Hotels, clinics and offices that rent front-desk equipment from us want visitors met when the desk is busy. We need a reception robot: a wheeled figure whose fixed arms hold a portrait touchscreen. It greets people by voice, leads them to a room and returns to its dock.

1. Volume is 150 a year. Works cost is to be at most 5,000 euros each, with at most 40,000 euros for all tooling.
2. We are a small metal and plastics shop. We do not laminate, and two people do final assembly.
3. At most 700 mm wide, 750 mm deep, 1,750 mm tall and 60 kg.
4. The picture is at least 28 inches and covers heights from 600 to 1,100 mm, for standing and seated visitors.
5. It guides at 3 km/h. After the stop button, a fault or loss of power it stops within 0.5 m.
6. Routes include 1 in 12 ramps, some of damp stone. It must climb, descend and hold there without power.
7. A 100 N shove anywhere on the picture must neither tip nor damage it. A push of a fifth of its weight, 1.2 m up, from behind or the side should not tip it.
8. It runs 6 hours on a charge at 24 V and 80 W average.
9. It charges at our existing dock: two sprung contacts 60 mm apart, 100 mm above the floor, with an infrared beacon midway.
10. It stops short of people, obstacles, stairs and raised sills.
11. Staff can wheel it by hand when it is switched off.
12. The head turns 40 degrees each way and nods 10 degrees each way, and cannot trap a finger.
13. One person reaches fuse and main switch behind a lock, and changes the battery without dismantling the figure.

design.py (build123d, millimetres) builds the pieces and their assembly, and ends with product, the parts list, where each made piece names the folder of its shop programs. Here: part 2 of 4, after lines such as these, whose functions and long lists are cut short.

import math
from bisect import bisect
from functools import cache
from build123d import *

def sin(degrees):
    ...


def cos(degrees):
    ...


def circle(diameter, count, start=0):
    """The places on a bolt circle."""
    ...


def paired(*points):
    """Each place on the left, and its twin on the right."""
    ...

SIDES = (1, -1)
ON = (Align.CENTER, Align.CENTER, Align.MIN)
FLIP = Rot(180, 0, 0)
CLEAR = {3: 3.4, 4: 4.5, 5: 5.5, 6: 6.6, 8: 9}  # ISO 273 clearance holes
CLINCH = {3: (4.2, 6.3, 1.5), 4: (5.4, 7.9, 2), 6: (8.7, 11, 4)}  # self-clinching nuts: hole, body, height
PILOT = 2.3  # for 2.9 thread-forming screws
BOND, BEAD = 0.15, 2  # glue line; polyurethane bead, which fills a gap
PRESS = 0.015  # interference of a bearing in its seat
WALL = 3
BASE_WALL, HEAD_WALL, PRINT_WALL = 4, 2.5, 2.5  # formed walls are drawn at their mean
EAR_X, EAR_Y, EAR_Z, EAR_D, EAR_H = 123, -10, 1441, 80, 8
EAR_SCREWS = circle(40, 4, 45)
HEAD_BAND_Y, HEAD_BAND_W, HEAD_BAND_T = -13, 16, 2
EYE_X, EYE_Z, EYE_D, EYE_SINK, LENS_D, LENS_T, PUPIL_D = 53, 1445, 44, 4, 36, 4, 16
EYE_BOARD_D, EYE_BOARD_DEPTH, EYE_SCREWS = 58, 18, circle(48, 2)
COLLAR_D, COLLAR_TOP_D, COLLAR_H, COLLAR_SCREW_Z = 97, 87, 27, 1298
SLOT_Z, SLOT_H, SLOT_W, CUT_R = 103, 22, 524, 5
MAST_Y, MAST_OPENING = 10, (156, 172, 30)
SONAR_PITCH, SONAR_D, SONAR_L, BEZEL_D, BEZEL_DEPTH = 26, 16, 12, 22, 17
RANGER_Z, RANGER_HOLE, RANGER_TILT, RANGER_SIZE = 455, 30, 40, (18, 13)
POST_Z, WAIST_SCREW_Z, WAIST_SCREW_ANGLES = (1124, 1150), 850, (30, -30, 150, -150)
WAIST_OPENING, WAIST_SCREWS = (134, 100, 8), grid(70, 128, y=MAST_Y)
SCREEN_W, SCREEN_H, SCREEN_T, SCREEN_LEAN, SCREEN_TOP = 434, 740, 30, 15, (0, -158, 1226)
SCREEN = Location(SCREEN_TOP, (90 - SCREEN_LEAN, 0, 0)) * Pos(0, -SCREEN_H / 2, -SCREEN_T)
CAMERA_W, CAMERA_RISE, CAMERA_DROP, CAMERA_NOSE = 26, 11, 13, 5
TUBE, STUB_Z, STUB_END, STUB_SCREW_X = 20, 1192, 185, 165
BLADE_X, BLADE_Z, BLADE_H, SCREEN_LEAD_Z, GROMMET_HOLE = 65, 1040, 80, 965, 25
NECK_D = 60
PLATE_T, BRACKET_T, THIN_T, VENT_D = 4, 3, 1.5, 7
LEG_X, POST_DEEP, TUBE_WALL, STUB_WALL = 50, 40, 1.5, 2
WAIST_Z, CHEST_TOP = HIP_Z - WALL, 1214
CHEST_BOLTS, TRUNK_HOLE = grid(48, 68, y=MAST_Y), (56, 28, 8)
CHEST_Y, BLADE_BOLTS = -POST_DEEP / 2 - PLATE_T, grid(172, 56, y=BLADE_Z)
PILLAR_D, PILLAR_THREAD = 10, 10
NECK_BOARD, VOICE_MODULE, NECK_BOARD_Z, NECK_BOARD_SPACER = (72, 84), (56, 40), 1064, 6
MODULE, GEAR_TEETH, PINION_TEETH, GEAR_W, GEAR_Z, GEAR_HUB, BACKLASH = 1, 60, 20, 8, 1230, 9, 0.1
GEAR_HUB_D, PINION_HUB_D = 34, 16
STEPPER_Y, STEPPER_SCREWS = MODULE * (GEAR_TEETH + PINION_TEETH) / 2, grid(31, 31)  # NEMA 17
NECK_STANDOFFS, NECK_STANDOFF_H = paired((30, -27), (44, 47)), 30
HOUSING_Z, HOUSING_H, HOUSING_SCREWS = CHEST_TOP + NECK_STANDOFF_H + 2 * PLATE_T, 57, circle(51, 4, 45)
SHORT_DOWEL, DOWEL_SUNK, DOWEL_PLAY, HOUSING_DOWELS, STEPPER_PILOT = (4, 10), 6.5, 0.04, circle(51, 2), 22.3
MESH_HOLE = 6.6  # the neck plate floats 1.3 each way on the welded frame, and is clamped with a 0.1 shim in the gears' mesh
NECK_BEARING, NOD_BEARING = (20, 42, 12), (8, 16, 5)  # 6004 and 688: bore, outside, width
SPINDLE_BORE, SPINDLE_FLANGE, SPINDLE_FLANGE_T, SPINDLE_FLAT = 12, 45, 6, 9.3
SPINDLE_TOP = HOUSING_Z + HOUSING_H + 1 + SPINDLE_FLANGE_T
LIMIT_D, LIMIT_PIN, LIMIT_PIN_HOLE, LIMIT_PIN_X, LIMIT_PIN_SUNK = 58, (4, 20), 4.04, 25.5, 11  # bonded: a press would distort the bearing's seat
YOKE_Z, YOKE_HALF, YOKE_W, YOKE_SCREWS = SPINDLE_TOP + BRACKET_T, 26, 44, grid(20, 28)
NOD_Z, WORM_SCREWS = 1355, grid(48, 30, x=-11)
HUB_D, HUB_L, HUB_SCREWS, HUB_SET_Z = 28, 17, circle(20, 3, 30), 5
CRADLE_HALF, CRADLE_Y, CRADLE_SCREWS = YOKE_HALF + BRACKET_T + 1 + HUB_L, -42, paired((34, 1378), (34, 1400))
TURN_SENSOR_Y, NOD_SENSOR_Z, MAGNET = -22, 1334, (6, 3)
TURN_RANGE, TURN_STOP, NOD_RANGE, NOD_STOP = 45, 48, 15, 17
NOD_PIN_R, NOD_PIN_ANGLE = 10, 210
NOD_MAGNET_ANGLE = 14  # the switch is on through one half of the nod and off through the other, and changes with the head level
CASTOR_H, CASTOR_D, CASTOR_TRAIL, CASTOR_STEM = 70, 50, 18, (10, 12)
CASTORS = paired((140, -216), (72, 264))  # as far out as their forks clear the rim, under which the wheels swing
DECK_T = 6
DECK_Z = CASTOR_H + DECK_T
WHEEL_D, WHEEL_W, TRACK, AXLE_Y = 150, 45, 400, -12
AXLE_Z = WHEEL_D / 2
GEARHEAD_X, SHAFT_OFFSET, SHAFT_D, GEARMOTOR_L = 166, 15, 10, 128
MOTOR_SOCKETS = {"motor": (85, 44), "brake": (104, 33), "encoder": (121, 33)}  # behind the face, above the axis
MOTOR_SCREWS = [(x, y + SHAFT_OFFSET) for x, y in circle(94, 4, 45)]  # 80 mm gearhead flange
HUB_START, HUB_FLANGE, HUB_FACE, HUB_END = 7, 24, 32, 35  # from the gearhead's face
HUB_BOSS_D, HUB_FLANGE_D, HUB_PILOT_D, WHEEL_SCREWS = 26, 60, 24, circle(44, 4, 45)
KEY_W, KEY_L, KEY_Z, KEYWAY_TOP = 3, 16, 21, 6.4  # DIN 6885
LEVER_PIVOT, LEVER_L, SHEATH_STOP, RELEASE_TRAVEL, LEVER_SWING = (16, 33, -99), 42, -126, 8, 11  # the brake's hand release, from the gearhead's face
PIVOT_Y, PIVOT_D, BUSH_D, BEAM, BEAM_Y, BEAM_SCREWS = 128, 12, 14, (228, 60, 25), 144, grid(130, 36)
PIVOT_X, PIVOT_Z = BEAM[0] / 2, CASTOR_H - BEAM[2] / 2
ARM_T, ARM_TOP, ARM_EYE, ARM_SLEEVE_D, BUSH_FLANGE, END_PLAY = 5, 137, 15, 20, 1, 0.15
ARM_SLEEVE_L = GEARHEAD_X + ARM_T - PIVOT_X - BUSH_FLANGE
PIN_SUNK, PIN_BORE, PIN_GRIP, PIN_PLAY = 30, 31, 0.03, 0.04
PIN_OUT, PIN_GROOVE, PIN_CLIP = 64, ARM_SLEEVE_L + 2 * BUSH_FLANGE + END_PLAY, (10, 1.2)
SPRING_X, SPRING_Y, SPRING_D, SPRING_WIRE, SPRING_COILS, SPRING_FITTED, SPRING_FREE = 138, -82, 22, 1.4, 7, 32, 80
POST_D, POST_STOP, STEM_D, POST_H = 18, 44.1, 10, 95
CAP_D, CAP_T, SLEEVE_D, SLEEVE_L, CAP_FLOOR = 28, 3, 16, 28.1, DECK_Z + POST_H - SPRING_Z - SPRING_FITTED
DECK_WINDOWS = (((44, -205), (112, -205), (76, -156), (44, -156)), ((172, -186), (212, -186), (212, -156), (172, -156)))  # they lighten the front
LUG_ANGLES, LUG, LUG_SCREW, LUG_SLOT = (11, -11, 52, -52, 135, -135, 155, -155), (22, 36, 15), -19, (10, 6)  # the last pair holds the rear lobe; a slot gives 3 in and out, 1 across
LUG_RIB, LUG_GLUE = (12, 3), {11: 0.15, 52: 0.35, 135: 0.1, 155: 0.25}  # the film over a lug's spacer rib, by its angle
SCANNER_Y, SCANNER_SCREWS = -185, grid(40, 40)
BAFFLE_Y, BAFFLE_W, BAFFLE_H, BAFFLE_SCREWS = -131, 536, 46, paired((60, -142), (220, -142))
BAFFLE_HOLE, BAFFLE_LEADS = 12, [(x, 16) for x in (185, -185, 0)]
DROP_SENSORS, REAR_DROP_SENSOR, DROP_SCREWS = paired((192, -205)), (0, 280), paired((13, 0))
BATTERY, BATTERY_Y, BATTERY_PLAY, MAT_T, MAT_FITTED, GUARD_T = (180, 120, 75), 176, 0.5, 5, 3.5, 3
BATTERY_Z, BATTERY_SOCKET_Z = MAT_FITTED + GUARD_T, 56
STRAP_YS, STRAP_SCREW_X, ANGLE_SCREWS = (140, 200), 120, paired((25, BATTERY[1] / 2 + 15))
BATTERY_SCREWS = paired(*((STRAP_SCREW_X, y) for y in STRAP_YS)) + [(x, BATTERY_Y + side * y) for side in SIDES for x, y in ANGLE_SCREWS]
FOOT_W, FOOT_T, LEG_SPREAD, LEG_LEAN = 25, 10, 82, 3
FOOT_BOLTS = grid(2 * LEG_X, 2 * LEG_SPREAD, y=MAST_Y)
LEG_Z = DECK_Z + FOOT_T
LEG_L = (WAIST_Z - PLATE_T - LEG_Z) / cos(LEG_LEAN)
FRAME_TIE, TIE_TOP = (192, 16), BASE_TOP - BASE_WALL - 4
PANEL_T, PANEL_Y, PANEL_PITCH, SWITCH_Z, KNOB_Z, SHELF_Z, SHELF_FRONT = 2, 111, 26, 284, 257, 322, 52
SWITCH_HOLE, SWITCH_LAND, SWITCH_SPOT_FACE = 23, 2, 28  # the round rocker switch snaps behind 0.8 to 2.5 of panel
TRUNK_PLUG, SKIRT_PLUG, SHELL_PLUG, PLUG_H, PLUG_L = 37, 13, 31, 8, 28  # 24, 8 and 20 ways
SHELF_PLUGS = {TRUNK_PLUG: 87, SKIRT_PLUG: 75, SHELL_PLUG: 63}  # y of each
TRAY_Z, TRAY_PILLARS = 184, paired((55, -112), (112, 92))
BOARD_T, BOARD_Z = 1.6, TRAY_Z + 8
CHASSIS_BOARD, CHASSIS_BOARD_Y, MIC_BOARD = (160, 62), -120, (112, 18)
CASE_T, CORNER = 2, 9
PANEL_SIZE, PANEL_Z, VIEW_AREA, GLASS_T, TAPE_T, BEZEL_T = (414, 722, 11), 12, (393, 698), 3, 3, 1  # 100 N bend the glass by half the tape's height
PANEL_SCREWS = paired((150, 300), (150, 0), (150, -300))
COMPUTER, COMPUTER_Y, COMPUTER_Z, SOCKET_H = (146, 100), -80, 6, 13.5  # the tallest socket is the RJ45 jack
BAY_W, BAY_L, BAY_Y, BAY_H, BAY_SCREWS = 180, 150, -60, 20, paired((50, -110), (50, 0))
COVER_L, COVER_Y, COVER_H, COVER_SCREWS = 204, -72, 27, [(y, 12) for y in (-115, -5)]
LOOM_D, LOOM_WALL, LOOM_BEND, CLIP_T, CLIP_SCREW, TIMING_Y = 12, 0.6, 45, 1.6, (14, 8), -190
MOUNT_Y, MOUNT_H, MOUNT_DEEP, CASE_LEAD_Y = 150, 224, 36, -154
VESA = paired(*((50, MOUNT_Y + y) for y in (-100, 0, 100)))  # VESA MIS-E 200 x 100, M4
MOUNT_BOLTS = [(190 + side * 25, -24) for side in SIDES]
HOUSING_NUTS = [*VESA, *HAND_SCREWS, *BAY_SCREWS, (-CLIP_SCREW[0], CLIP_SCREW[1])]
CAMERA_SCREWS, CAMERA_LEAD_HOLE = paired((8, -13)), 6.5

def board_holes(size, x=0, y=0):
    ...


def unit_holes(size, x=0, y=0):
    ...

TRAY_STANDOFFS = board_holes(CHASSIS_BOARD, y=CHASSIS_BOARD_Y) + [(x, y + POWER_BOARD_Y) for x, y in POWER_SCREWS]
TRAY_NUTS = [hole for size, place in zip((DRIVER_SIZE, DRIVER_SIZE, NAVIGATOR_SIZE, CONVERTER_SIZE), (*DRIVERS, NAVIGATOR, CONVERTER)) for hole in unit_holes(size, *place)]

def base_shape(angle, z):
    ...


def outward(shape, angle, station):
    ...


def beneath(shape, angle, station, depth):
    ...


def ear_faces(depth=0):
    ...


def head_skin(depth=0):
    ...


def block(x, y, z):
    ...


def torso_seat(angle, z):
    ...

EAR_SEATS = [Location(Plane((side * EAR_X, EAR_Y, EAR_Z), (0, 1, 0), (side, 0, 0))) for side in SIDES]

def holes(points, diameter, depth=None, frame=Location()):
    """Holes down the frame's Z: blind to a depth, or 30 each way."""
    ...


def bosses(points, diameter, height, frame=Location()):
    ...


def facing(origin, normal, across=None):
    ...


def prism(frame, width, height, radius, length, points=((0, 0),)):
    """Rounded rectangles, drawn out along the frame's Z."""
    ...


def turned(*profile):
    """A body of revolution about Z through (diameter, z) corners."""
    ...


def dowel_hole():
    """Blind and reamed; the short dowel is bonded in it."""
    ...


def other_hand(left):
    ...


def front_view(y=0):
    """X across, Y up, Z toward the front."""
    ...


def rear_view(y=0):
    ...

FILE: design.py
def make_eye_socket():
    """The dish round the lens, with the posts of the lamp board behind."""
    rim, floor = EYE_D - 2 * BOND, -EYE_SINK - LENS_T
    with BuildPart() as socket:
        add(turned((rim, -2), (rim - 1.6, -2), (LENS_D + 0.3, -EYE_SINK), (LENS_D + 0.3, floor), (LENS_D - 4, floor), (LENS_D - 4, floor - 2),
                   (EYE_BOARD_D - 2, floor - 2), (EYE_BOARD_D - 2, floor + 1), (rim, floor + 2.5)))
        bosses(EYE_SCREWS, 7, EYE_BOARD_DEPTH + floor, Pos(0, 0, -EYE_BOARD_DEPTH))
        holes(EYE_SCREWS, PILOT, 9, Pos(0, 0, -EYE_BOARD_DEPTH) * FLIP)
    return socket.part


def make_ear_block():
    """Bonded in the face shell; the ear's screws clamp both shells to it"""
    with BuildPart() as pad:
        bosses([(0, 0)], 52, 11, FLIP)
        add(EAR_SEATS[0].inverse() * ear_faces(HEAD_WALL + 0.05), mode=Mode.INTERSECT)
        holes(EAR_SCREWS, PILOT)
        holes([(0, 0)], 26)
    return pad.part


def make_head_band():
    """Runs over the crown from ear to ear, and hides the seam."""
    with BuildPart() as band:
        add(head_skin(-HEAD_BAND_T - BOND))
        add(block((-EAR_X + 1.5, EAR_X - 1.5), (HEAD_BAND_Y - HEAD_BAND_W / 2, HEAD_BAND_Y + HEAD_BAND_W / 2), (EAR_Z, 1600)), mode=Mode.INTERSECT)
        add(head_skin(-BOND), mode=Mode.SUBTRACT)
    return band.part


def make_ear_pod():
    with BuildPart() as pod:
        Cylinder(EAR_D / 2, 2 * EAR_H)
        fillet(pod.edges().group_by(Axis.Z)[-1], 2)
        add(EAR_SEATS[0].inverse() * ear_faces(-0.2), mode=Mode.SUBTRACT)
        holes([(0, 0)], EAR_D - 7.7, 2, Pos(0, 0, EAR_H))  # seat of the cap
        holes([(0, 0)], EAR_D - 16, EAR_H - PRINT_WALL, Pos(0, 0, EAR_H))
        holes(EAR_SCREWS, CLEAR[3])
    return pod.part


def make_ear_cap():
    """Two magnets hold it on the heads of the screws that it hides"""
    with BuildPart() as cap:
        with BuildSketch(Plane.XZ):
            with BuildLine():
                rim = EAR_D / 2 - 4
                Polyline((0, 4.5), (0, 0), (rim, 0), (rim, 2))
                TangentArc((0, 4.5), (rim, 2), tangent=(1, 0))
            make_face()
        revolve(axis=Axis.Z)
        holes(EAR_SCREWS[::2], MAGNET[0] + 0.2, 2, Pos(0, 0, 2))
    return cap.part


def make_eye_lens():
    with BuildPart() as lens:
        Cylinder(LENS_D / 2, LENS_T, align=ON)
        holes([(0, 0)], PUPIL_D)
    return lens.part


def make_pupil():
    with BuildPart() as pupil:
        Cylinder(PUPIL_D / 2 - 0.1, LENS_T + 1, align=ON)
    return pupil.part


# ======== Places that several pieces share

DECK, UNDER_DECK = Pos(0, 0, DECK_Z), Pos(0, 0, CASTOR_H)
CASTOR_SEATS = [Location((x, y, CASTOR_H), (0, 0, -90)) for x, y in CASTORS]
AXLES = [facing((side * GEARHEAD_X, AXLE_Y, AXLE_Z), (side, 0, 0), (0, side, 0)) for side in SIDES]
PIVOTS = [Location((side * PIVOT_X, PIVOT_Y, PIVOT_Z), (0, side * 90, 0)) for side in SIDES]  # on the beam's ends, Z outward
SPRINGS = paired((SPRING_X, SPRING_Y))
LEGS = [Pos(x, MAST_Y, LEG_Z) * Rot(0, 0, turn) * Pos(0, LEG_SPREAD) * Rot(LEG_LEAN, 0, 0) for turn in (0, 180) for x in (LEG_X, -LEG_X)]
TRAY_TOP, SERVICE = Pos(0, 0, TRAY_Z + THIN_T), rear_view(PANEL_Y)
NOD_SEATS = [facing((side * YOKE_HALF, 0, NOD_Z), (side, 0, 0), (0, 0, -side)) for side in SIDES]
VOICE_SEAT = Pos(0, 0, NECK_BOARD_Z) * front_view(CHEST_Y - NECK_BOARD_SPACER)
NOD_PIN, NOD_MAGNET = Rot(0, 0, NOD_PIN_ANGLE) * Pos(NOD_PIN_R, 0), NOD_SEATS[1] * Rot(0, 0, NOD_MAGNET_ANGLE) * Pos(NOD_SENSOR_Z - NOD_Z, 0, CRADLE_HALF - YOKE_HALF)
NECK_BOARD_SEAT = Pos(0, 0, NECK_BOARD_Z) * rear_view(-POST_DEEP / 2 + NECK_BOARD_SPACER)
CAMERA_SEAT = facing((0, SCREEN_H / 2, 0), (0, 1, 0), (1, 0, 0))  # in the screen's frame
POST_ENDS = [round(torso_seat(angle, z).position.Y, 1) for angle, z in zip((0, 180), POST_Z)]


def lug_seat(angle):
    point, normal = beneath(base_shape, angle, DECK_Z + LUG[2] / 2, BASE_WALL + LUG_GLUE[abs(angle)]), outward(base_shape, angle, DECK_Z + LUG[2] / 2)
    return facing((point.X, point.Y, DECK_Z), (0, 0, 1), (normal.X, normal.Y, 0))


LUG_SEATS = [lug_seat(angle) for angle in LUG_ANGLES]


def side_view(x=0):
    """X toward the back, Y up, Z toward the left."""
    return Location(Plane.YZ.offset(x))


def profile(corners, radius, thickness, frame=Location()):
    """A plate with rounded corners."""
    with BuildPart() as plate:
        with BuildSketch(Plane(frame)) as outline:
            with BuildLine():
                Polyline(*corners, close=True)
            make_face()
            fillet(outline.vertices(), radius)
        extrude(amount=thickness, dir=Plane(frame).z_dir)
    return plate.part


def symmetric(*corners):
    return [*corners, *((-x, y) for x, y in reversed(corners))]


def folded(line, thickness, length, frame=Location()):
    """Sheet bent square at each corner of a line, to an inner radius of its thickness. The metal lies left of the line."""
    points = [Vector(*point) for point in line]
    lefts = [Vector(0, 0, 1).cross((b - a).normalized()) * thickness for a, b in zip(points, points[1:])]
    far = [point + before + after for point, before, after in zip(points, [Vector(), *lefts], [*lefts, Vector()])]
    with BuildPart() as sheet:
        with BuildSketch(Plane(frame)) as section:
            with BuildLine():
                Polyline(*points, *reversed(far), close=True)
            make_face()
            for k in range(1, len(points) - 1):
                inner, outer = (far[k], points[k]) if lefts[k - 1].cross(lefts[k]).Z > 0 else (points[k], far[k])
                for corner, radius in ((inner, thickness), (outer, 2 * thickness)):
                    fillet(section.vertices().sort_by_distance(corner)[0], radius)
        extrude(amount=length / 2, both=True)
    return sheet.part


def square_tube(deep, wall, length):
    with BuildPart() as tube:
        with BuildSketch():
            RectangleRounded(TUBE, deep, 2 * wall)
            RectangleRounded(TUBE - 2 * wall, deep - 2 * wall, wall, mode=Mode.SUBTRACT)
        extrude(amount=length)
    return tube.part


def pillar(length):
    """Round bar, tapped M4 at both ends."""
    with BuildPart() as bar:
        Cylinder(PILLAR_D / 2, length, align=ON)
        chamfer(bar.edges().filter_by(GeomType.CIRCLE), 0.5)
        for end in (Pos(0, 0, length), FLIP):
            holes([(0, 0)], 4, PILLAR_THREAD + 1.5, end)
    return bar.part


# ======== Chassis and drives

def make_chassis_plate():
    edge = lambda angle: tuple(beneath(base_shape, angle, DECK_Z, BASE_WALL + 5))[:2]
    with BuildPart() as plate:
        with BuildSketch():
            with BuildLine():
                for angle in range(-10, 350, 20):
                    ThreePointArc(edge(angle), edge(angle + 10), edge(angle + 20))
            make_face()
            with Locations(*[DECK.inverse() * place * Pos(LUG_SCREW, 0) for place in LUG_SEATS]):
                SlotOverall(*LUG_SLOT, mode=Mode.SUBTRACT)
        extrude(amount=DECK_T)
        middle, brake, motor, gearhead, cheek = AXLE_Y - 1, 33, 42, 48, GEARHEAD_X - 4
        well = [(cheek - GEARMOTOR_L, brake), (68, motor), (88, motor), (106, gearhead), (cheek, gearhead)]
        bay = [(cheek, PIVOT_Y + ARM_EYE + 5), (400, PIVOT_Y + ARM_EYE + 5), (400, SPRING_Y - 26), (cheek, SPRING_Y - 26)]
        for corners in ([(x, middle + y) for x, y in well] + bay + [(x, middle - y) for x, y in reversed(well)], *DECK_WINDOWS):  # for gearmotor, arm and wheel
            add([profile([(side * x, y) for x, y in corners], 6, DECK_T) for side in SIDES], mode=Mode.SUBTRACT)
        add(prism(Pos(*REAR_DROP_SENSOR), 18.6, 14.6, 1.5, DECK_T), mode=Mode.SUBTRACT)
        holes(CASTORS, CASTOR_STEM[0])
        holes(BEAM_SCREWS, 6, frame=Pos(0, BEAM_Y))
        holes(FOOT_BOLTS, CLEAR[8])
        holes(SPRINGS, CLEAR[6])
        holes(TRAY_PILLARS, CLEAR[4])
        holes([(x, y + SCANNER_Y) for x, y in SCANNER_SCREWS], CLEAR[3])
        holes(BATTERY_SCREWS, 4)
        holes(BAFFLE_SCREWS + [(x + u, y) for x, y in (*DROP_SENSORS, REAR_DROP_SENSOR) for u, _ in DROP_SCREWS], 3)
        holes(DROP_SENSORS, 12)
    return plate.part


def make_pivot_beam():
    """Flat steel bar under the battery, with an arm's pin in each end."""
    core, depth = PIVOT_D - 0.2, PIN_BORE + 1
    bore = turned((0, 0), (PIVOT_D + 1, 0), (PIVOT_D, 0.5), (PIVOT_D, PIN_BORE), (core, PIN_BORE), (core, depth), (0, depth + 0.3 * core))
    with BuildPart() as beam:
        Box(*BEAM)
        add([Location((side * PIVOT_X, PIVOT_Y - BEAM_Y, 0), (0, -side * 90, 0)) * bore for side in SIDES], mode=Mode.SUBTRACT)
        holes(BEAM_SCREWS, CLEAR[6])
    return beam.part


def make_pivot_pin():
    """Pressed into the beam up to its step, with a setting sleeve."""
    tight, d, (groove, clip) = PIVOT_D + PIN_GRIP, PIVOT_D - PIN_PLAY, PIN_CLIP
    with BuildPart() as pin:
        add(turned((0, -PIN_SUNK), (tight - 1.6, -PIN_SUNK), (tight, 0.8 - PIN_SUNK), (tight, 0), (d, 0),
                   (d, PIN_GROOVE), (groove, PIN_GROOVE), (groove, PIN_GROOVE + clip + 0.1), (d, PIN_GROOVE + clip + 0.1),  # DIN 6799 groove
                   (d, PIN_OUT - 0.8), (d - 1.6, PIN_OUT), (0, PIN_OUT)))
    return pin.part


def make_arm_sleeve():
    """Welded into the arm's eye, and then reamed for its two bushes."""
    with BuildPart() as tube:
        Cylinder(ARM_SLEEVE_D / 2, ARM_SLEEVE_L, align=ON)
        Hole(BUSH_D / 2)
        chamfer(tube.edges().filter_by(GeomType.CIRCLE), 0.5)
    return tube.part


@cache
def make_left_swing_arm():
    """About its pivot, on the gearhead's face. The cheek carries the gearmotor, and the flange on its nose the spring."""
    top, axle, nose = ARM_TOP - PIVOT_Z, (AXLE_Y - PIVOT_Y, AXLE_Z - PIVOT_Z), SPRING_Y - PIVOT_Y
    low, crown = axle[1] - 27, top - ARM_T
    with BuildPart() as arm:
        add(folded([(SPRING_X - GEARHEAD_X - 15, top), (0, top), (0, -2 * ARM_EYE)], ARM_T, 500, front_view()))
        add(profile([(nose - 18, 2 * top), (nose - 18, top - 34), (axle[0] - 42, low), (ARM_EYE, -ARM_EYE), (ARM_EYE, ARM_EYE), (axle[0] + 42, crown),
                     (axle[0] - 41, crown), (axle[0] - 41, crown - 7), (nose + 21, crown - 7), (nose + 21, 2 * top)], 3, 100, side_view(-50)), mode=Mode.INTERSECT)
        holes([(0, 0)], ARM_SLEEVE_D + 0.2, frame=side_view())
        cheek = side_view() * Pos(*axle)
        holes([(0, 0)], 34.3, frame=cheek)
        holes(MOTOR_SCREWS, CLEAR[5], frame=cheek)
        with BuildSketch(Plane.XY.offset(top)):
            with Locations((SPRING_X - GEARHEAD_X, nose + 2)):
                SlotOverall(2 * STEM_D, STEM_D + 1, rotation=90)
        extrude(amount=ARM_T, mode=Mode.SUBTRACT)
    return arm.part


def make_right_swing_arm():
    return other_hand(make_left_swing_arm())


def make_spring_post():
    """Its shoulder stops the arm's fall."""
    stem = STEM_D - 0.1
    with BuildPart() as post:
        add(turned((0, 0), (POST_D - 1, 0), (POST_D, 0.5), (POST_D, POST_STOP), (stem, POST_STOP), (stem, POST_H - 0.5), (stem - 1, POST_H), (0, POST_H)))
        holes([(0, 0)], 6, 14, FLIP)
        holes([(0, 0)], 5, 14, Pos(0, 0, POST_H))
    return post.part


def make_spring_cap():
    """The spring's upper seat; its sleeve stops the arm's rise."""
    with BuildPart() as cap:
        add(turned((CLEAR[5], CAP_T), (CAP_D - 1, CAP_T), (CAP_D, CAP_T - 0.5), (CAP_D, 0), (SLEEVE_D, 0), (SLEEVE_D, 0.5 - SLEEVE_L), (SLEEVE_D - 1, -SLEEVE_L),
                   (STEM_D, -SLEEVE_L), (STEM_D, CAP_FLOOR), (CLEAR[5], CAP_FLOOR)))
    return cap.part


def make_wheel_spring():
    with BuildPart() as spring:
        Cylinder(SPRING_D / 2, SPRING_FITTED, align=ON)
        Hole(SPRING_D / 2 - SPRING_WIRE)
    return spring.part


def make_wheel_hub():
    pilot = HUB_PILOT_D - 0.1
    with BuildPart() as hub:
        add(turned((SHAFT_D, HUB_START + 0.5), (SHAFT_D + 1, HUB_START), (HUB_BOSS_D - 1, HUB_START), (HUB_BOSS_D, HUB_START + 0.5), (HUB_BOSS_D, HUB_FLANGE), (HUB_FLANGE_D, HUB_FLANGE),
                   (HUB_FLANGE_D, HUB_FACE), (pilot, HUB_FACE), (pilot, HUB_END - 0.5), (pilot - 1, HUB_END), (SHAFT_D, HUB_END)))
        add(block((0, KEYWAY_TOP), (-KEY_W / 2, KEY_W / 2), (0, HUB_END)), mode=Mode.SUBTRACT)
        holes(WHEEL_SCREWS, 5, frame=Pos(0, 0, HUB_FACE))
    return hub.part


def make_shell_lug():
    """Bonded into the shell on the bench: a jig gives its height, and clamps it outward wherever the wall lies. Its rib sets the bead's thickness."""
    (deep, wide, high), lean = LUG, 8.5
    face = Plane((0, 0, high / 2), (0, 1, 0), (cos(lean), 0, sin(lean))).offset(-BEAD)
    with BuildPart() as lug:
        add(prism(Pos(-BEAD - deep / 2, 0), deep + 2 * BEAD, wide, 3, high))
        split(bisect_by=face, keep=Keep.BOTTOM)
        add(prism(Location(face), *LUG_RIB, 1, BEAD))
        holes([(LUG_SCREW, 0)], 5, 10, FLIP)  # for an M4 heat-set insert
    return lug.part


def make_scanner_baffle():
    """Shuts off the scanner's bay from the drives."""
    with BuildPart() as baffle:
        add(folded([(BAFFLE_Y - 16.5, 0), (BAFFLE_Y, 0), (BAFFLE_Y, BAFFLE_H)], THIN_T, BAFFLE_W, side_view()))
        holes(BAFFLE_SCREWS, CLEAR[3])
        holes(BAFFLE_LEADS, BAFFLE_HOLE, frame=front_view(BAFFLE_Y))
    return baffle.part


def make_battery_mat():
    """A foam frame that presses the battery up into its straps."""
    with BuildPart() as mat:
        add(prism(Location(), BATTERY[0] - 4, BATTERY[1] - 4, 4, MAT_T))
        add(prism(Location(), BATTERY[0] - 30, BATTERY[1] - 30, 4, MAT_T), mode=Mode.SUBTRACT)
    return mat.part


def make_battery_guard():
    """The battery slides in on it from behind."""
    return prism(Location(), BATTERY[0] - 4, BATTERY[1] - 4, 4, GUARD_T)


def make_battery_strap():
    half, top, end = BATTERY[0] / 2 + BATTERY_PLAY, BATTERY[2] + BATTERY_Z, STRAP_SCREW_X + 8
    with BuildPart() as strap:
        add(folded([(-end, 0), (-half, 0), (-half, top), (half, top), (half, 0), (end, 0)], PANEL_T, 24, front_view()))
        holes(paired((STRAP_SCREW_X, 0)), 5.2)
    return strap.part


def make_battery_angle():
    """About the battery's middle; one stands before it and one behind."""
    back = BATTERY[1] / 2 + BATTERY_PLAY
    with BuildPart() as angle:
        add(folded([(back, 26), (back, 0), (back + 22, 0)], PANEL_T, 66, side_view()))
        holes(ANGLE_SCREWS, CLEAR[4])
    return angle.part


def make_tray_pillar():
    return pillar(TRAY_Z - DECK_Z)


def make_electronics_tray():
    front = CHASSIS_BOARD_Y - CHASSIS_BOARD[1] / 2 - 3
    with BuildPart() as tray:
        add(profile(symmetric((86, front), (168, -108), (168, -5), (140, 84), (112, 144), (69, 192)), 8, THIN_T))
        add(folded([(front - 4, -14), (front - 4, 0), (front + 1, 0)], THIN_T, 150, side_view()))  # stiffening lip
        add(prism(Pos(0, MAST_Y), 140, 195, 6, THIN_T), mode=Mode.SUBTRACT)  # the frame's feet pass through
        holes(TRAY_PILLARS, CLEAR[4])
        holes(TRAY_STANDOFFS + TRAY_NUTS, CLINCH[3][0])  # for M3 self-clinching parts
    return tray.part


# ======== Frames, MIG welded

def make_frame_foot():
    """Tapped M8; the hole also vents the leg for welding."""
    with BuildPart() as foot:
        Box(FOOT_W, FOOT_W, FOOT_T, align=ON)
        holes([(0, 0)], 8)
    return foot.part


def make_frame_leg():
    with BuildPart() as leg:
        add(Pos(0, 0, -5) * square_tube(TUBE, TUBE_WALL, LEG_L + 10))
        for z, keep in ((0, Keep.TOP), (LEG_L, Keep.BOTTOM)):
            split(bisect_by=Plane((0, 0, z), z_dir=(0, sin(LEG_LEAN), cos(LEG_LEAN))), keep=keep)
    return leg.part


def make_frame_tie():
    """Braces a pair of legs. The base shell hangs on its ends while the body is lifted off the chassis."""
    return prism(Location(), *FRAME_TIE, 4, BRACKET_T)


def service_panel_sheet():
    """Stands on the tray behind the hatch. Its shelf, which the frame's feet pass, holds the three plugs of the body."""
    down, foot = TRAY_TOP.inverse(), TRAY_PILLARS[-1][1] - 9
    with BuildPart() as panel:
        add(folded([(foot, 0), (PANEL_Y, 0), (PANEL_Y, SHELF_Z - TRAY_Z - THIN_T), (SHELF_FRONT, SHELF_Z - TRAY_Z - THIN_T)], BRACKET_T, 300, side_view()))
        add(profile(symmetric((122, -10), (122, 34), (100, 62), (42, 84), (42, 110), (34, 120), (34, 160)), 6, 2 * PANEL_Y, rear_view()), mode=Mode.INTERSECT)
        add(profile(symmetric((90, -20), (90, 40), (56, 56)), 8, 2 * PANEL_Y, rear_view()), mode=Mode.SUBTRACT)  # arch over the power board's leads
        holes(TRAY_PILLARS[-2:], CLEAR[4])
        holes([(0, SWITCH_Z)], SWITCH_HOLE, BRACKET_T, down * SERVICE)  # main switch
        holes([*paired((PANEL_PITCH, SWITCH_Z)), (0, KNOB_Z)], 12.2, BRACKET_T, down * SERVICE)  # fuse holder, charging socket and brake release
        add([prism(down * Pos(0, y, SHELF_Z - BRACKET_T), wide + 0.2, PLUG_H + 0.2, 1, BRACKET_T) for wide, y in SHELF_PLUGS.items()], mode=Mode.SUBTRACT)
    return panel.part


def make_service_panel():
    with BuildPart() as panel:
        add(service_panel_sheet())
        holes([(0, SWITCH_Z)], SWITCH_SPOT_FACE, BRACKET_T - SWITCH_LAND, TRAY_TOP.inverse() * front_view(PANEL_Y - BRACKET_T))  # for the main switch's wings
    return panel.part


def make_waist_plate():
    with BuildPart() as plate:
        add(prism(Pos(0, MAST_Y), 140, 150, 20, PLATE_T))
        add(prism(Pos(0, MAST_Y), TRUNK_PLUG + 0.2, PLUG_H + 0.2, 1, PLATE_T), mode=Mode.SUBTRACT)
        holes(CHEST_BOLTS, CLINCH[6][0])
        holes(WAIST_SCREWS, 4)
    return plate.part


def make_chest_foot():
    with BuildPart() as foot:
        add(prism(Pos(0, MAST_Y), WAIST_OPENING[0] - 3, WAIST_OPENING[1] - 3, 8, PLATE_T))
        add(prism(Pos(0, MAST_Y), *TRUNK_HOLE, PLATE_T), mode=Mode.SUBTRACT)  # round the waist plug
        holes(CHEST_BOLTS, CLEAR[6])
        holes(paired((LEG_X, 0)), VENT_D)
    return foot.part


def make_chest_post():
    return square_tube(POST_DEEP, TUBE_WALL, CHEST_TOP - WAIST_Z - PLATE_T)


def make_shoulder_bar():
    root = LEG_X + TUBE / 2
    with BuildPart() as bar:
        add(square_tube(TUBE, STUB_WALL, STUB_END - root))
        holes([(0, STUB_SCREW_X - root)], 4, TUBE, rear_view(TUBE / 2))
    return bar.part


def make_chest_plate():
    """Drawn as seen from the front, about the screen brackets' level."""
    with BuildPart() as plate:
        add(profile(symmetric((98, -BLADE_H / 2), (98, BLADE_H / 2), (LEG_X + 2, BLADE_H / 2), (LEG_X + 2, POST_Z[1] - BLADE_Z + 10)), 6, PLATE_T))
        level = Pos(0, -BLADE_Z)
        holes(BLADE_BOLTS, CLINCH[6][0], frame=level)
        holes([(0, z) for z in POST_Z], CLEAR[4], frame=level)
        holes(board_holes(NECK_BOARD, y=NECK_BOARD_Z) + board_holes(VOICE_MODULE, y=NECK_BOARD_Z), 3, frame=level)
    return plate.part


def make_shoulder_plate():
    with BuildPart() as plate:
        add(prism(Pos(0, 15), 2 * LEG_X + TUBE + 12, 100, 8, PLATE_T))
        holes([(0, 0)], GROMMET_HOLE)
        holes([(0, STEPPER_Y)], STEPPER_PILOT)
        holes(STEPPER_SCREWS, CLEAR[3], frame=Pos(0, STEPPER_Y))
        holes(NECK_STANDOFFS, CLEAR[4])
        holes([(0, TURN_SENSOR_Y)], 6)
    return plate.part


def make_front_shell_post():
    return pillar(CHEST_Y - POST_ENDS[0] - WALL - 0.1)

def make_back_shell_post():
    return pillar(POST_ENDS[1] + POST_DEEP / 2 - WALL - 0.1)


@cache
def make_left_screen_bracket():
    """About the middle of the chest plate's front."""
    here = Pos(0, -CHEST_Y, -BLADE_Z) * SCREEN
    beside = lambda up, out: tuple((here * Pos(0, up, out)).position)[1:]
    bolts = [beside(*bolt) for bolt in MOUNT_BOLTS]
    tip = lambda z: bolts[0][0] - 12 + (z - bolts[0][1]) * sin(SCREEN_LEAN) / cos(SCREEN_LEAN)
    half = BLADE_H / 2
    with BuildPart() as bracket:
        add(folded([(98, 0), (BLADE_X, 0), (BLADE_X, -200)], BRACKET_T, BLADE_H))
        add(profile([(20, half), (tip(half), half), (tip(-half), -half), (20, -half)], 8, 120, side_view()), mode=Mode.INTERSECT)
        holes(bolts, CLEAR[6], frame=side_view(BLADE_X))
        holes([(x, z - BLADE_Z) for x, z in BLADE_BOLTS if x > 0], CLEAR[6], frame=front_view())
    return bracket.part


def make_right_screen_bracket():
    return other_hand(make_left_screen_bracket())


# ======== Neck

def make_neck_plate():
    with BuildPart() as plate:
        add(profile(symmetric((38, -35), (52, 20), (52, 55)), 6, PLATE_T))
        holes([(0, 0)], 36)
        holes(HOUSING_SCREWS, CLEAR[4])
        holes(NECK_STANDOFFS, MESH_HOLE)
        holes(HOUSING_DOWELS, SHORT_DOWEL[0] + DOWEL_PLAY)
    return plate.part


def make_neck_housing():
    seat_d, width = NECK_BEARING[1] - PRESS, NECK_BEARING[2]
    end = [(seat_d - 5, width), (seat_d, width), (seat_d, 0.5), (seat_d + 1, 0), (NECK_D - 1, 0), (NECK_D, 0.5)]
    with BuildPart() as housing:
        add(turned(*end, *((d, HOUSING_H - z) for d, z in reversed(end))))
        holes(HOUSING_SCREWS, 4, 11.5, FLIP)
        add([Pos(*point) * dowel_hole() for point in HOUSING_DOWELS], mode=Mode.SUBTRACT)
        add(Pos(LIMIT_PIN_X, 0, HOUSING_H) * turned((0, 0), (LIMIT_PIN_HOLE, 0), (LIMIT_PIN_HOLE, -LIMIT_PIN_SUNK - 1), (0, -LIMIT_PIN_SUNK - 2.2)), mode=Mode.SUBTRACT)
        for view in (front_view(-NECK_D / 2), rear_view(NECK_D / 2)):
            holes([(0, COLLAR_SCREW_Z - HOUSING_Z)], 3, 6, view)
    return housing.part


def make_neck_spindle():
    """Hollow, for the head's cable."""
    d, groove, top = NECK_BEARING[0], HOUSING_Z - GEAR_Z, SPINDLE_TOP - GEAR_Z
    shoulder = groove + HOUSING_H
    with BuildPart() as spindle:
        add(turned((SPINDLE_BORE, 1), (SPINDLE_BORE + 2, 0), (d - 1, 0), (d, 0.5), (d, groove - 1.3), (d - 1, groove - 1.3), (d - 1, groove), (d, groove),  # DIN 471 groove
                   (d, shoulder - 2), (d - 0.6, shoulder - 2), (d - 0.6, shoulder), (d + 6, shoulder), (d + 6, shoulder + 1),
                   (SPINDLE_FLANGE, shoulder + 1), (SPINDLE_FLANGE, top), (SPINDLE_BORE + 2, top), (SPINDLE_BORE, top - 1)))
        holes(YOKE_SCREWS, 4, SPINDLE_FLANGE_T, Pos(0, 0, top))
        add(block((-d, d), (-d, -SPINDLE_FLAT), (GEAR_W + GEAR_HUB / 2 - 3, GEAR_W + GEAR_HUB / 2 + 3)), mode=Mode.SUBTRACT)  # for the gear's set screw
    return spindle.part


def make_limit_plate():
    """Its notch meets a pin in the housing, so that a hand can't wind up the head's cables."""
    half = TURN_STOP + math.degrees(math.asin(LIMIT_PIN[0] / 2 / LIMIT_PIN_X))
    with BuildPart() as plate:
        with BuildSketch():
            Circle(LIMIT_D / 2)
            Polygon((0, 0), *((LIMIT_D * cos(half), -side * LIMIT_D * sin(half)) for side in SIDES), align=None, mode=Mode.SUBTRACT)
            Circle(SPINDLE_FLANGE / 2)
        extrude(amount=BRACKET_T)
        holes([(0, 0)], SPINDLE_BORE + 4)
        holes(YOKE_SCREWS, CLEAR[4])
    return plate.part


def spur_gear(teeth, phase=0):
    """Involute teeth of 20 degrees; the first stands so many pitches from +X."""
    pitch = MODULE * teeth / 2
    base, root, tip = pitch * cos(20), pitch - 1.25 * MODULE, pitch + MODULE
    involute = lambda r: math.degrees(math.sqrt((r / base) ** 2 - 1) - math.acos(base / r))
    half = lambda r: 90 / teeth - math.degrees(BACKLASH / 2 / pitch) + involute(pitch) - involute(max(r, base))
    at = lambda r, angle: (r * cos(angle), r * sin(angle))
    start = max(base, root)
    with BuildPart() as gear:
        with BuildSketch():
            with BuildLine():
                for k in range(teeth):
                    middle, following = 360 * (k + phase) / teeth, 360 * (k + phase + 1) / teeth
                    for side in SIDES:
                        ThreePointArc(*(at(r, middle + side * half(r)) for r in (start, pitch, tip)))
                        if start > root:
                            Line(at(root, middle + side * half(root)), at(start, middle + side * half(root)))
                    Line(at(tip, middle - half(tip)), at(tip, middle + half(tip)))
                    Line(at(root, middle + half(root)), at(root, following - half(root)))
            make_face()
        extrude(amount=GEAR_W, dir=(0, 0, 1))
    return gear.part


def make_neck_gear():
    with BuildPart() as gear:
        add(spur_gear(GEAR_TEETH))
        bosses([(0, 0)], GEAR_HUB_D, GEAR_W + GEAR_HUB)
        holes([(0, 0)], NECK_BEARING[0] + 0.05)
        holes([(0, GEAR_W + GEAR_HUB / 2)], 4, 10, front_view(-GEAR_HUB_D / 2))
        add(Pos(0, TURN_SENSOR_Y) * turned((0, 0), (MAGNET[0] + 0.1, 0), (MAGNET[0] + 0.1, MAGNET[1]), (0, MAGNET[1] + 1.8)), mode=Mode.SUBTRACT)  # seat of the home magnet
    return gear.part


def make_neck_pinion():
    with BuildPart() as pinion:
        add(spur_gear(PINION_TEETH, 0.5))
        bosses([(0, 0)], PINION_HUB_D, GEAR_HUB, FLIP)
        holes([(0, 0)], 5)
        holes([(0, -GEAR_HUB / 2)], 3, PINION_HUB_D / 2, rear_view(PINION_HUB_D / 2))
    return pinion.part


def make_neck_yoke():
    axis, down = NOD_Z - YOKE_Z, Pos(0, 0, -YOKE_Z)
    with BuildPart() as yoke:
        add(folded([(YOKE_HALF, axis + 44), (YOKE_HALF, BRACKET_T), (-YOKE_HALF, BRACKET_T), (-YOKE_HALF, axis + 10)], BRACKET_T, YOKE_W, front_view()))
        fillet(yoke.edges().filter_by(Axis.X).sort_by(Axis.Z)[-4:], 5)
        holes([(0, 0)], SPINDLE_BORE + 4)
        holes(YOKE_SCREWS, CLEAR[4])
        half = NOD_STOP + math.degrees(math.asin(SHORT_DOWEL[0] / 2 / NOD_PIN_R))
        with BuildSketch(Plane(down * NOD_SEATS[0] * Rot(0, 0, NOD_PIN_ANGLE))):  # the motor's pilot, with the notch that stops the nod
            Polygon((0, 0), *((HUB_D * cos(half), -side * HUB_D * sin(half)) for side in SIDES), align=None)
            Circle(NOD_PIN_R + 3, mode=Mode.INTERSECT)
            Circle(6.6)
        extrude(amount=BRACKET_T, mode=Mode.SUBTRACT)
        holes(WORM_SCREWS, CLEAR[4], frame=down * NOD_SEATS[0])
        holes([(0, 0)], CLEAR[4], frame=down * NOD_SEATS[1])
        holes([(NOD_SENSOR_Z - NOD_Z, 0)], 6, frame=down * NOD_SEATS[1])
    return yoke.part


def nod_hub_blank():
    with BuildPart() as hub:
        Cylinder(HUB_D / 2, HUB_L, align=ON)
        chamfer(hub.edges().filter_by(GeomType.CIRCLE), 0.5)
        holes(HUB_SCREWS, 3, 7, Pos(0, 0, HUB_L))
    return hub.part


def make_nod_hub():
    with BuildPart() as hub:
        add(nod_hub_blank())
        holes([(0, 0)], 8)
        holes([(0, HUB_SET_Z)], 4, HUB_D / 2, rear_view(HUB_D / 2))
        add(NOD_PIN * dowel_hole(), mode=Mode.SUBTRACT)
    return hub.part


def make_idler_hub():
    with BuildPart() as hub:
        add(nod_hub_blank())
        seat_d, width = NOD_BEARING[1] - PRESS, NOD_BEARING[2]
        add(turned((0, 0), (seat_d + 1, 0), (seat_d, 0.5), (seat_d, width + 1), (13, width + 1), (13, HUB_L), (0, HUB_L)), mode=Mode.SUBTRACT)
    return hub.part


def make_nod_pin():
    d = NOD_BEARING[0]
    with BuildPart() as pin:
        add(turned((4, 0), (10, 0), (10, 2), (d - 0.4, 2), (d - 0.4, 3), (d, 3), (d, 7.5), (d - 1, 8), (4, 8)))
    return pin.part


def make_head_cradle():
    """About the nod axis."""
    down = Pos(0, 0, -NOD_Z)
    with BuildPart() as cradle:
        add(folded([(CRADLE_HALF, 30), (CRADLE_HALF, CRADLE_Y), (-CRADLE_HALF, CRADLE_Y), (-CRADLE_HALF, 30)], BRACKET_T, 140))
        add(profile([(-70, 53), (-70, 8), (-28, 8), (-12, -29), (12, -29), (17, 0), (17, 53)], 6, 120, side_view(-60)), mode=Mode.INTERSECT)
        holes(CRADLE_SCREWS, CLEAR[4], frame=down * rear_view(CRADLE_Y))
        for place in NOD_SEATS:
            holes(HUB_SCREWS, CLEAR[3], frame=down * place)
        holes([(0, 0)], MAGNET[0] + 0.1, frame=down * NOD_MAGNET)
    return cradle.part


# ======== Screen

def make_screen_housing():
    with BuildPart() as housing:
        for across, along, view in ((SCREEN_W, SCREEN_H, front_view()), (SCREEN_H, SCREEN_W, side_view())):
            add(folded([(-across / 2, SCREEN_T), (-across / 2, 0), (across / 2, 0), (across / 2, SCREEN_T)], CASE_T, along - 2 * CORNER, view))
        holes(PANEL_SCREWS, CLEAR[4])
        holes(HOUSING_NUTS, CLINCH[4][0])  # for M4 self-clinching nuts
        holes([(0, CASE_LEAD_Y)], GROMMET_HOLE)
        with BuildSketch():  # vents
            with Locations((0, 310), (0, -250)):
                with GridLocations(10, 1, 15, 1):
                    SlotOverall(40, 3, rotation=90)
        extrude(amount=CASE_T, mode=Mode.SUBTRACT)
        holes(CAMERA_SCREWS, CLINCH[3][0], 4, CAMERA_SEAT)
        holes([(0, CAMERA_SCREWS[0][1])], CAMERA_LEAD_HOLE, 4, CAMERA_SEAT)
    return housing.part


def make_computer_tray():
    """On the housing's back, with Z away from it"""
    half = BAY_W / 2
    with BuildPart() as tray:
        add(folded([(-half, BAY_H), (-half, 0), (half, 0), (half, BAY_H)], THIN_T, BAY_L, front_view(BAY_Y)))
        fillet(tray.edges().filter_by(Axis.X).group_by(Axis.Z)[-1], 4)
        holes([*BAY_SCREWS, CLIP_SCREW], CLEAR[4])
        holes(board_holes(COMPUTER, y=COMPUTER_Y), CLINCH[3][0])  # for M3 self-clinching standoffs
        holes(COVER_SCREWS, CLINCH[3][0], BAY_W, side_view(half))
    return tray.part


def make_computer_cover():
    """Shuts in the plugs, and sheds the processor's heat, which a gap pad brings to it"""
    wide = BAY_W + 2 * THIN_T + 0.4
    with BuildPart() as cover:
        for across, along, view in ((wide, COVER_L, front_view(COVER_Y)), (COVER_L, wide, Pos(0, COVER_Y) * side_view())):
            add(folded([(across / 2, 0.5), (across / 2, COVER_H), (-across / 2, COVER_H), (-across / 2, 0.5)], THIN_T, along - 6 * THIN_T, view))
        add(prism(rear_view(), LOOM_D + 8, 3 * LOOM_D, 6, COVER_L), mode=Mode.SUBTRACT)  # open notch for the loom
        holes(COVER_SCREWS, CLEAR[3], wide, side_view(wide / 2))
        with BuildSketch(Plane.XY.offset(COVER_H)):  # vents
            with Locations((0, COVER_Y)):
                with GridLocations(10, COVER_L - 50, 15, 2):
                    SlotOverall(24, 3, rotation=90)
        extrude(amount=-THIN_T, mode=Mode.SUBTRACT)
    return cover.part


def make_corner_cap():
    """Closes and rounds a corner of the housing; the origin lies at the corner."""
    span = CORNER - 0.1
    with BuildPart() as cap:
        add(prism(Pos(-20, -20), 40, 40, 8, SCREEN_T))
        add(block((-span, 0), (-span, 0), (0, SCREEN_T)), mode=Mode.INTERSECT)
        add(prism(Pos(-20, -20, PANEL_Z - 1), 40 - 2 * CASE_T, 40 - 2 * CASE_T, 8 - CASE_T, SCREEN_T), mode=Mode.SUBTRACT)
        add(prism(Pos(-11, -11, 2 * CASE_T), 22 - 2 * CASE_T - 0.2, 22 - 2 * CASE_T - 0.2, 3, PANEL_Z - 1 - 2 * CASE_T))  # glue block
    return cap.part


def make_screen_mount():
    """On the housing's back"""
    with BuildPart() as mount:
        add(folded([(BLADE_X, -MOUNT_DEEP), (BLADE_X, 0), (-BLADE_X, 0), (-BLADE_X, -MOUNT_DEEP)], BRACKET_T, MOUNT_H, front_view(MOUNT_Y)))
        fillet(mount.edges().filter_by(Axis.X).group_by(Axis.Z)[0], 6)
        holes(VESA, CLEAR[4])
        add(prism(Pos(0, MOUNT_Y, -BRACKET_T), 70, MOUNT_H - 50, 15, BRACKET_T), mode=Mode.SUBTRACT)
        holes(MOUNT_BOLTS, CLINCH[6][0], 200, side_view(100))
    return mount.part


def border(thickness):
    with BuildPart() as frame:
        add(prism(Location(), SCREEN_W - 2 * CASE_T - 1, SCREEN_H - 2 * CASE_T - 1, 6, thickness))
        add(prism(Location(), *VIEW_AREA, 1, thickness), mode=Mode.SUBTRACT)
    return frame.part


def make_glass_tape():
    """Foam tape between panel and glass"""
    return border(TAPE_T)


def make_screen_bezel():
    """Covers the edges of glass and panel."""
    return border(BEZEL_T)


def make_camera_block():
    """On the housing's top edge; its nose hangs over the glass."""
    front = -SCREEN_T - CAMERA_NOSE
    with BuildPart() as camera:
        add(block((-CAMERA_W / 2, CAMERA_W / 2), (front, -5), (-CAMERA_DROP, CAMERA_RISE)))
        fillet(camera.edges(), 1.5)
        add(block((-CAMERA_W, CAMERA_W), (-SCREEN_T - 0.5, 0), (-2 * CAMERA_DROP, 0)), mode=Mode.SUBTRACT)
        add([block((-9.1, 9.1), (front + 2.5, front + 15), (0, 8.1)), block((-2.5, 2.5), (front + 10, -9), (0, 8.1))], mode=Mode.SUBTRACT)  # room for module and lead
        add(Pos(0, CAMERA_SCREWS[0][1]) * turned(*((CAMERA_LEAD_HOLE + more, z) for more, z in ((-2.2, 1.2), (2.5, 1.2), (2.5, 0), (-0.2, 0), (-0.2, -CASE_T), (-2.2, -CASE_T)))))  # bushes the lead's hole
        holes([(0, 4.5)], 3, 4, front_view(front))
        holes(CAMERA_SCREWS, CLEAR[3])
        holes(CAMERA_SCREWS, 6.4, 6, Pos(0, 0, CAMERA_RISE))
    return camera.part


# ======== Bought parts

STANDARD = {
    "Castor nut": "ISO4035 M10", "Beam screw": "ISO7380 M6x30", "Post screw": "ISO4762 M6x16", "Cap screw": "ISO7380 M5x16",
    "Pivot clip": "DIN6799 10", "Motor screw": "ISO7380 M5x16", "Wheel screw": "ISO4762 M5x12", "End screw": "ISO4762 M4x10",
    "Scanner screw": "ISO7380 M3x10", "Baffle screw": "ISO7380 M3x6", "Drop sensor screw": "ISO7380 M3x6", "Battery screw": "ISO7380 M4x8",
    "Foot bolt": "ISO4762 M8x20", "Pillar screw": "ISO7380 M4x12", "Tray screw": "ISO7380 M4x10",
    "Tray standoff": "STANDOFF M3x8", "Tray nut": "CLINCH M3", "Board screw": "ISO7380 M3x6", "Unit screw": "ISO7380 M3x6",
    "Lug insert": "INSERT M4x6", "Lug screw": "ISO7380 M4x16", "Contact nut": "ISO4032 M5", "Contact washer": "ISO7089 M5", "Person sensor screw": "TAPPING 2.9x9.5",
    "Speaker screw": "TAPPING 2.9x9.5", "Waist screw": "ISO7380 M4x12", "Chest bolt": "ISO4762 M6x12", "Bracket bolt": "ISO7380 M6x12", "Mount bolt": "ISO7380 M6x10",
    "Chest nut": "CLINCH M6", "Bracket nut": "CLINCH M6", "Mount nut": "CLINCH M6", "Camera nut": "CLINCH M3", "Ear magnet": "MAGNET 6x3",
    "Neck board screw": "ISO7380 M3x12", "Shell post screw": "ISO7380 M4x12", "Torso screw": "ISO7380 M4x10", "Hem screw": "TAPPING 2.9x9.5", "Microphone screw": "TAPPING 2.9x8",
    "Stepper screw": "ISO7380 M3x8", "Pinion set screw": "ISO4026 M3x6", "Gear set screw": "ISO4026 M4x8", "Standoff screw": "ISO7380 M4x12", "Housing screw": "ISO7380 M4x12",
    "Home magnet": "MAGNET 6x3", "Collar screw": "ISO7380 M3x10", "Yoke screw": "ISO7380 M4x12", "Nod pin screw": "ISO7380 M4x10", "Nod motor screw": "ISO7380 M4x8",
    "Hub set screw": "ISO4026 M4x10", "Hub screw": "ISO7380 M3x8", "Face insert": "INSERT M4x6", "Face screw": "ISO7380 M4x10", "Eye board screw": "TAPPING 2.9x9.5", "Ear screw": "TAPPING 2.9x13",
    "Housing nut": "CLINCH M4", "Computer standoff": "STANDOFF M3x6", "Computer screw": "ISO7380 M3x6", "Panel screw": "ISO7380 M4x8", "Mount screw": "ISO7380 M4x8",
    "Camera screw": "ISO7380 M3x10", "Shoulder screw": "ISO7380 M4x25", "Hand screw": "ISO7380 M4x10", "Guard screw": "TAPPING 2.9x9.5", "Voice screw": "ISO7380 M3x12",
    "Bay screw": "ISO7380 M4x8", "Clip screw": "ISO7380 M4x10", "Cover nut": "CLINCH M3", "Cover screw": "ISO7380 M3x6",
}
BUTTON_HEAD, CAP_HEAD = {3: (5.7, 1.65, 2), 4: (7.6, 2.2, 2.5), 5: (9.5, 2.75, 3), 6: (10.5, 3.3, 4)}, {4: (7, 4, 3), 5: (8.5, 5, 4), 6: (10, 6, 5), 8: (13, 8, 6)}  # across, high, key
WASHER, LARGE_WASHER, HEAVY_WASHER = {5: (5.3, 10, 1)}, (4.3, 12, 1), (4.3, 12, 1.6)  # ISO 7089, ISO 7093, DIN 7349
LOCK_WASHER = {4: (4.1, 7, 1.2), 8: (8.1, 12.7, 2)}  # DIN 7980


def sleeve(bore, outside, length):
    return turned((bore, 0), (outside, 0), (outside, length), (bore, length))


def hexagon(flats, length, bore=0):
    with BuildPart() as bar:
        with BuildSketch():
            RegularPolygon(flats / 2, 6, major_radius=False)
            if bore:
                Circle(bore / 2, mode=Mode.SUBTRACT)
        extrude(amount=length)
    return bar.part


def screw(d, length, across, high, key, domed):
    crown = [(across, 0.25 * high), (0.85 * across, 0.6 * high), (0.55 * across, high)] if domed else [(across, 0.9 * high), (0.9 * across, high)]
    with BuildPart() as part:
        add(turned((0, -length), (0.8 * d, -length), (d, 0.1 * d - length), (d, 0), (across, 0), *crown, (0, high)))
        add(Pos(0, 0, 0.4 * high) * hexagon(key, high), mode=Mode.SUBTRACT)
    return part.part


def open_ring(bore, outside, thickness, gap):
    with BuildPart() as ring:
        add(sleeve(bore, outside, thickness))
        add(block((0, outside), (-gap / 2, gap / 2), (0, thickness)), mode=Mode.SUBTRACT)
    return ring.part


@cache
def standard(name):
    kind, size = STANDARD[name].split()
    d, length = (*map(float, size.lstrip("M").split("x")), 0)[:2]
    return {
        "ISO7380": lambda: screw(d, length, *BUTTON_HEAD[d], True),
        "ISO4762": lambda: screw(d, length, *CAP_HEAD[d], False),
        "TAPPING": lambda: screw(d, length, 5.5, 2.4, 2, True),
        "ISO4026": lambda: turned((0, -length), (0.75 * d, -length), (d, 0.12 * d - length), (d, 0), (d / 2, 0), (d / 2, -2), (0, -2)),
        "ISO7089": lambda: sleeve(*WASHER[d]),
        "ISO4032": lambda: hexagon(8, 4.7, d),
        "ISO4035": lambda: hexagon(16, 5, d),
        "DIN6799": lambda: open_ring(d, 2 * d, PIN_CLIP[1], 0.85 * d),
        "STANDOFF": lambda: sleeve(d, 4.2, length),
        "INSERT": lambda: sleeve(d, d + 1, -length),
        "MAGNET": lambda: sleeve(0, d, length),
        "CLINCH": lambda: turned((d, -0.9), (CLINCH[d][0], -0.9), (CLINCH[d][0], 0), (CLINCH[d][1], 0), CLINCH[d][1:], (d, CLINCH[d][2])),
    }[kind]()


def bearing_ring(size, inner):
    bore, outside, width = size
    parting = bore + 0.32 * (outside - bore)
    return sleeve(bore, parting, width) if inner else sleeve(parting + 0.1, outside, width)


def make_castor_stem():
    d, length = CASTOR_STEM
    with BuildPart() as stem:
        add(turned((0, length), (d - 2, length), (d, length - 1), (d, -3), (28, -3), (34, -5.6), (8, -5.6), (8, -12.2), (11.6, -12.2), (7, -14), (0, -14)))  # stem, upper race and king pin
        add(FLIP * hexagon(17, 3))
    return stem.part


def make_castor_fork():
    axle = CASTOR_D / 2 - CASTOR_H
    with BuildPart() as fork:
        add(folded([(-12.5, axle - 10), (-12.5, -12), (12.5, -12), (12.5, axle - 10)], 2, 100, side_view()))
        add(profile([(14, 0), (-9, 0), (-CASTOR_TRAIL - 11, axle - 8), (-CASTOR_TRAIL + 4, axle - 8), (14, -18)], 5, 40, front_view(20)), mode=Mode.INTERSECT)
        add(turned((0, -10), (37, -10), (34, -6), (0, -6)))  # lower race
        holes([(0, 0)], 8.2, 16)
        bolt = front_view() * Pos(-CASTOR_TRAIL, axle)
        bosses([(0, 0)], 6, 35, bolt * Pos(0, 0, -17.5))
        add([bolt * Pos(0, 0, z) * hexagon(9.6, 3) for z in (14.5, -17.5)])
    return fork.part


def make_castor_wheel():
    half = [(6.2, 12.3), (15, 12.3), (15, 4), (33, 4), (33, 10), (CASTOR_D - 6, 10), (CASTOR_D, 7)]
    return turned(*half, *((d, -z) for d, z in reversed(half)))


def make_gearmotor():
    with BuildPart() as motor:
        middle = Pos(0, SHAFT_OFFSET)
        add(prism(middle * FLIP, 80, 80, 6, 52))  # gearhead and motor flange
        add(middle * turned((0, -52), (76, -52), (76, -93), (56, -93), (56, 2 - GEARMOTOR_L), (52, -GEARMOTOR_L), (0, -GEARMOTOR_L)))  # motor, and the cap over brake and encoder
        bosses([(0, 0)], 34, 3)
        holes([(0, 0)], 13.1, 33, Pos(0, 0, 3))
        holes(MOTOR_SCREWS, 5, 12)
        add([middle * block((-6, 6), (top - 8, top), (-back - 4, 4 - back)) for back, top in MOTOR_SOCKETS.values()])
        add(Pos(LEVER_PIVOT) * block((-4.1, 4.1), (-3, 20), (-5, 2)), mode=Mode.SUBTRACT)  # the release lever stands here
        stop = Pos(*LEVER_PIVOT[:2], SHEATH_STOP)
        add(stop * block((-4, 4), (0, LEVER_L + 5), (0, 3)))
        holes([(0, LEVER_L)], 2, frame=stop)
    return motor.part


def make_brake_lever():
    """About its pivot; it lifts the brake against its spring, and opens a microswitch."""
    return block((-4, 4), (-2, LEVER_L + 5), (-1.5, 1.5))


def make_key():
    with BuildPart() as key:
        with BuildSketch(Plane.YZ.offset(SHAFT_D / 2 - 1.8)):
            with Locations((0, KEY_Z)):
                SlotOverall(KEY_L, KEY_W, rotation=90)
        extrude(amount=KEY_W)
    return key.part


def make_gearmotor_shaft():
    end, d = HUB_END - 0.5, SHAFT_D - 0.02
    with BuildPart() as shaft:
        add(turned((0, -30), (13, -30), (13, HUB_START), (d, HUB_START), (d, end - 0.5), (d - 1, end), (4, end), (4, end - 11), (0, end - 11)))
        add(make_key(), mode=Mode.SUBTRACT)
    return shaft.part


def make_wheel_rim():
    """About the gearhead's face, like the hub."""
    near, far = (TRACK / 2 - GEARHEAD_X + side * (WHEEL_W / 2 - 1) for side in (-1, 1))
    with BuildPart() as rim:
        add(turned((HUB_PILOT_D, HUB_FACE + 0.6), (HUB_PILOT_D + 1.2, HUB_FACE), (100, HUB_FACE), (104, near), (110, near), (110, far), (104, far), (100, HUB_FACE + 4), (HUB_PILOT_D, HUB_FACE + 4)))
        holes(WHEEL_SCREWS, CLEAR[5], frame=Pos(0, 0, HUB_FACE))
        holes(circle(80, 8), 14, frame=Pos(0, 0, HUB_FACE))
    return rim.part


def make_tyre():
    with BuildPart() as tyre:
        with Locations((0, 0, TRACK / 2 - GEARHEAD_X)):
            Cylinder(WHEEL_D / 2, WHEEL_W)
        fillet(tyre.edges().filter_by(GeomType.CIRCLE), 9)
        Hole(55)
    return tyre.part


def make_pivot_bush():
    return turned((PIVOT_D, BUSH_FLANGE), (20, BUSH_FLANGE), (20, 0), (BUSH_D, 0), (BUSH_D, -13.2), (BUSH_D - 0.6, -14), (PIVOT_D, -14))


def make_battery():
    with BuildPart() as battery:
        Box(*BATTERY, align=ON)
        fillet(battery.edges(), 4)
        add(block((-16, 16), (BATTERY[1] / 2, BATTERY[1] / 2 + 5), (BATTERY_SOCKET_Z - 6, BATTERY_SOCKET_Z + 6)))  # sockets for power and thermistor
    return battery.part


def make_laser_scanner():
    beam = SLOT_Z - DECK_Z
    with BuildPart() as scanner:
        add(turned((0, 0), (70, 0), (70, 18), (64, 18), (64, 20), (68, 20), (66, 38), (60, 41), (0, 41)))
        holes(SCANNER_SCREWS, 3, 6, FLIP)
        holes(paired((10, beam)), 11, 6, front_view(-35))
    return scanner.part


def make_drop_sensor():
    with BuildPart() as sensor:
        add([prism(Location(), 34, 14, 3, 2), prism(Location(), 18, 14, 2, 12)])
        bosses([(0, 0)], 10, DECK_T, FLIP)
        holes(DROP_SCREWS, CLEAR[3])
    return sensor.part


def flanged_unit(size, fins):
    """A cased module on a base with two ears; its sockets stand in a well on the -X side."""
    wide, long, high = size
    with BuildPart() as unit:
        add([prism(Location(), wide, long, 3, 2.5), prism(Location(), wide, long - 18, 2, high)])
        add(block((-wide / 2, 14 - wide / 2), (-long, long), (8, high)), mode=Mode.SUBTRACT)
        add(prism(Pos(7 - wide / 2, 0, 8), 9, 12, 1, 7, [(0, y) for y in (-21, -7, 7, 21)]))
        with Locations(*[(21 - wide / 2 + 6 * k, 0, high) for k in range(fins)]):
            Box(3, long, 10, mode=Mode.SUBTRACT)
        holes(unit_holes(size), CLEAR[3])
    return unit.part


def make_sonar():
    with BuildPart() as sonar:
        add([block((-22.5, 22.5), (-10, 10), (-BOARD_T, 0)), block((-5, 5), (-2.5, 2.5), (-4.5, 0))])
        bosses(paired((SONAR_PITCH / 2, 0)), SONAR_D, SONAR_L)
        holes(paired((SONAR_PITCH / 2, 0)), SONAR_D - 4, 1.5, Pos(0, 0, SONAR_L))
    return sonar.part


def make_floor_ranger():
    with BuildPart() as ranger:
        add([prism(FLIP, *RANGER_SIZE, 1, BOARD_T), block((-3.2, 3.2), (-1.5, 1.5), (0, 1.5)), block((-4, 4), (-2, 2), (-6, 0))])  # board, sensor and socket
    return ranger.part


def panel_plug(wide, panel=BRACKET_T):
    """The mated pair; its ears snap into the panel."""
    with BuildPart() as pair:
        add([prism(Pos(0, 0, -PLUG_L / 2), wide, PLUG_H, 1, PLUG_L), prism(Location(), wide + 5, PLUG_H, 1, 2)])
        add(prism(Pos(0, 0, -panel - 2.1), wide + 1, 4, 0.5, 2))
    return pair.part


def make_release_body():
    with BuildPart() as body:
        add(turned((0, -32), (11, -32), (11, -12), (12, -12), (12, 0), (16, 0), (16, 3), (6.1, 3), (6.1, -26), (0, -26)))
        holes(paired((2.5, 0)), 1.6, 32)  # for the two wires
    return body.part


def make_release_knob():
    return turned((0, -26), (6, -26), (6, 3), (10, 3), (10, 14), (22, 17), (22, 22), (18, 24), (0, 24))
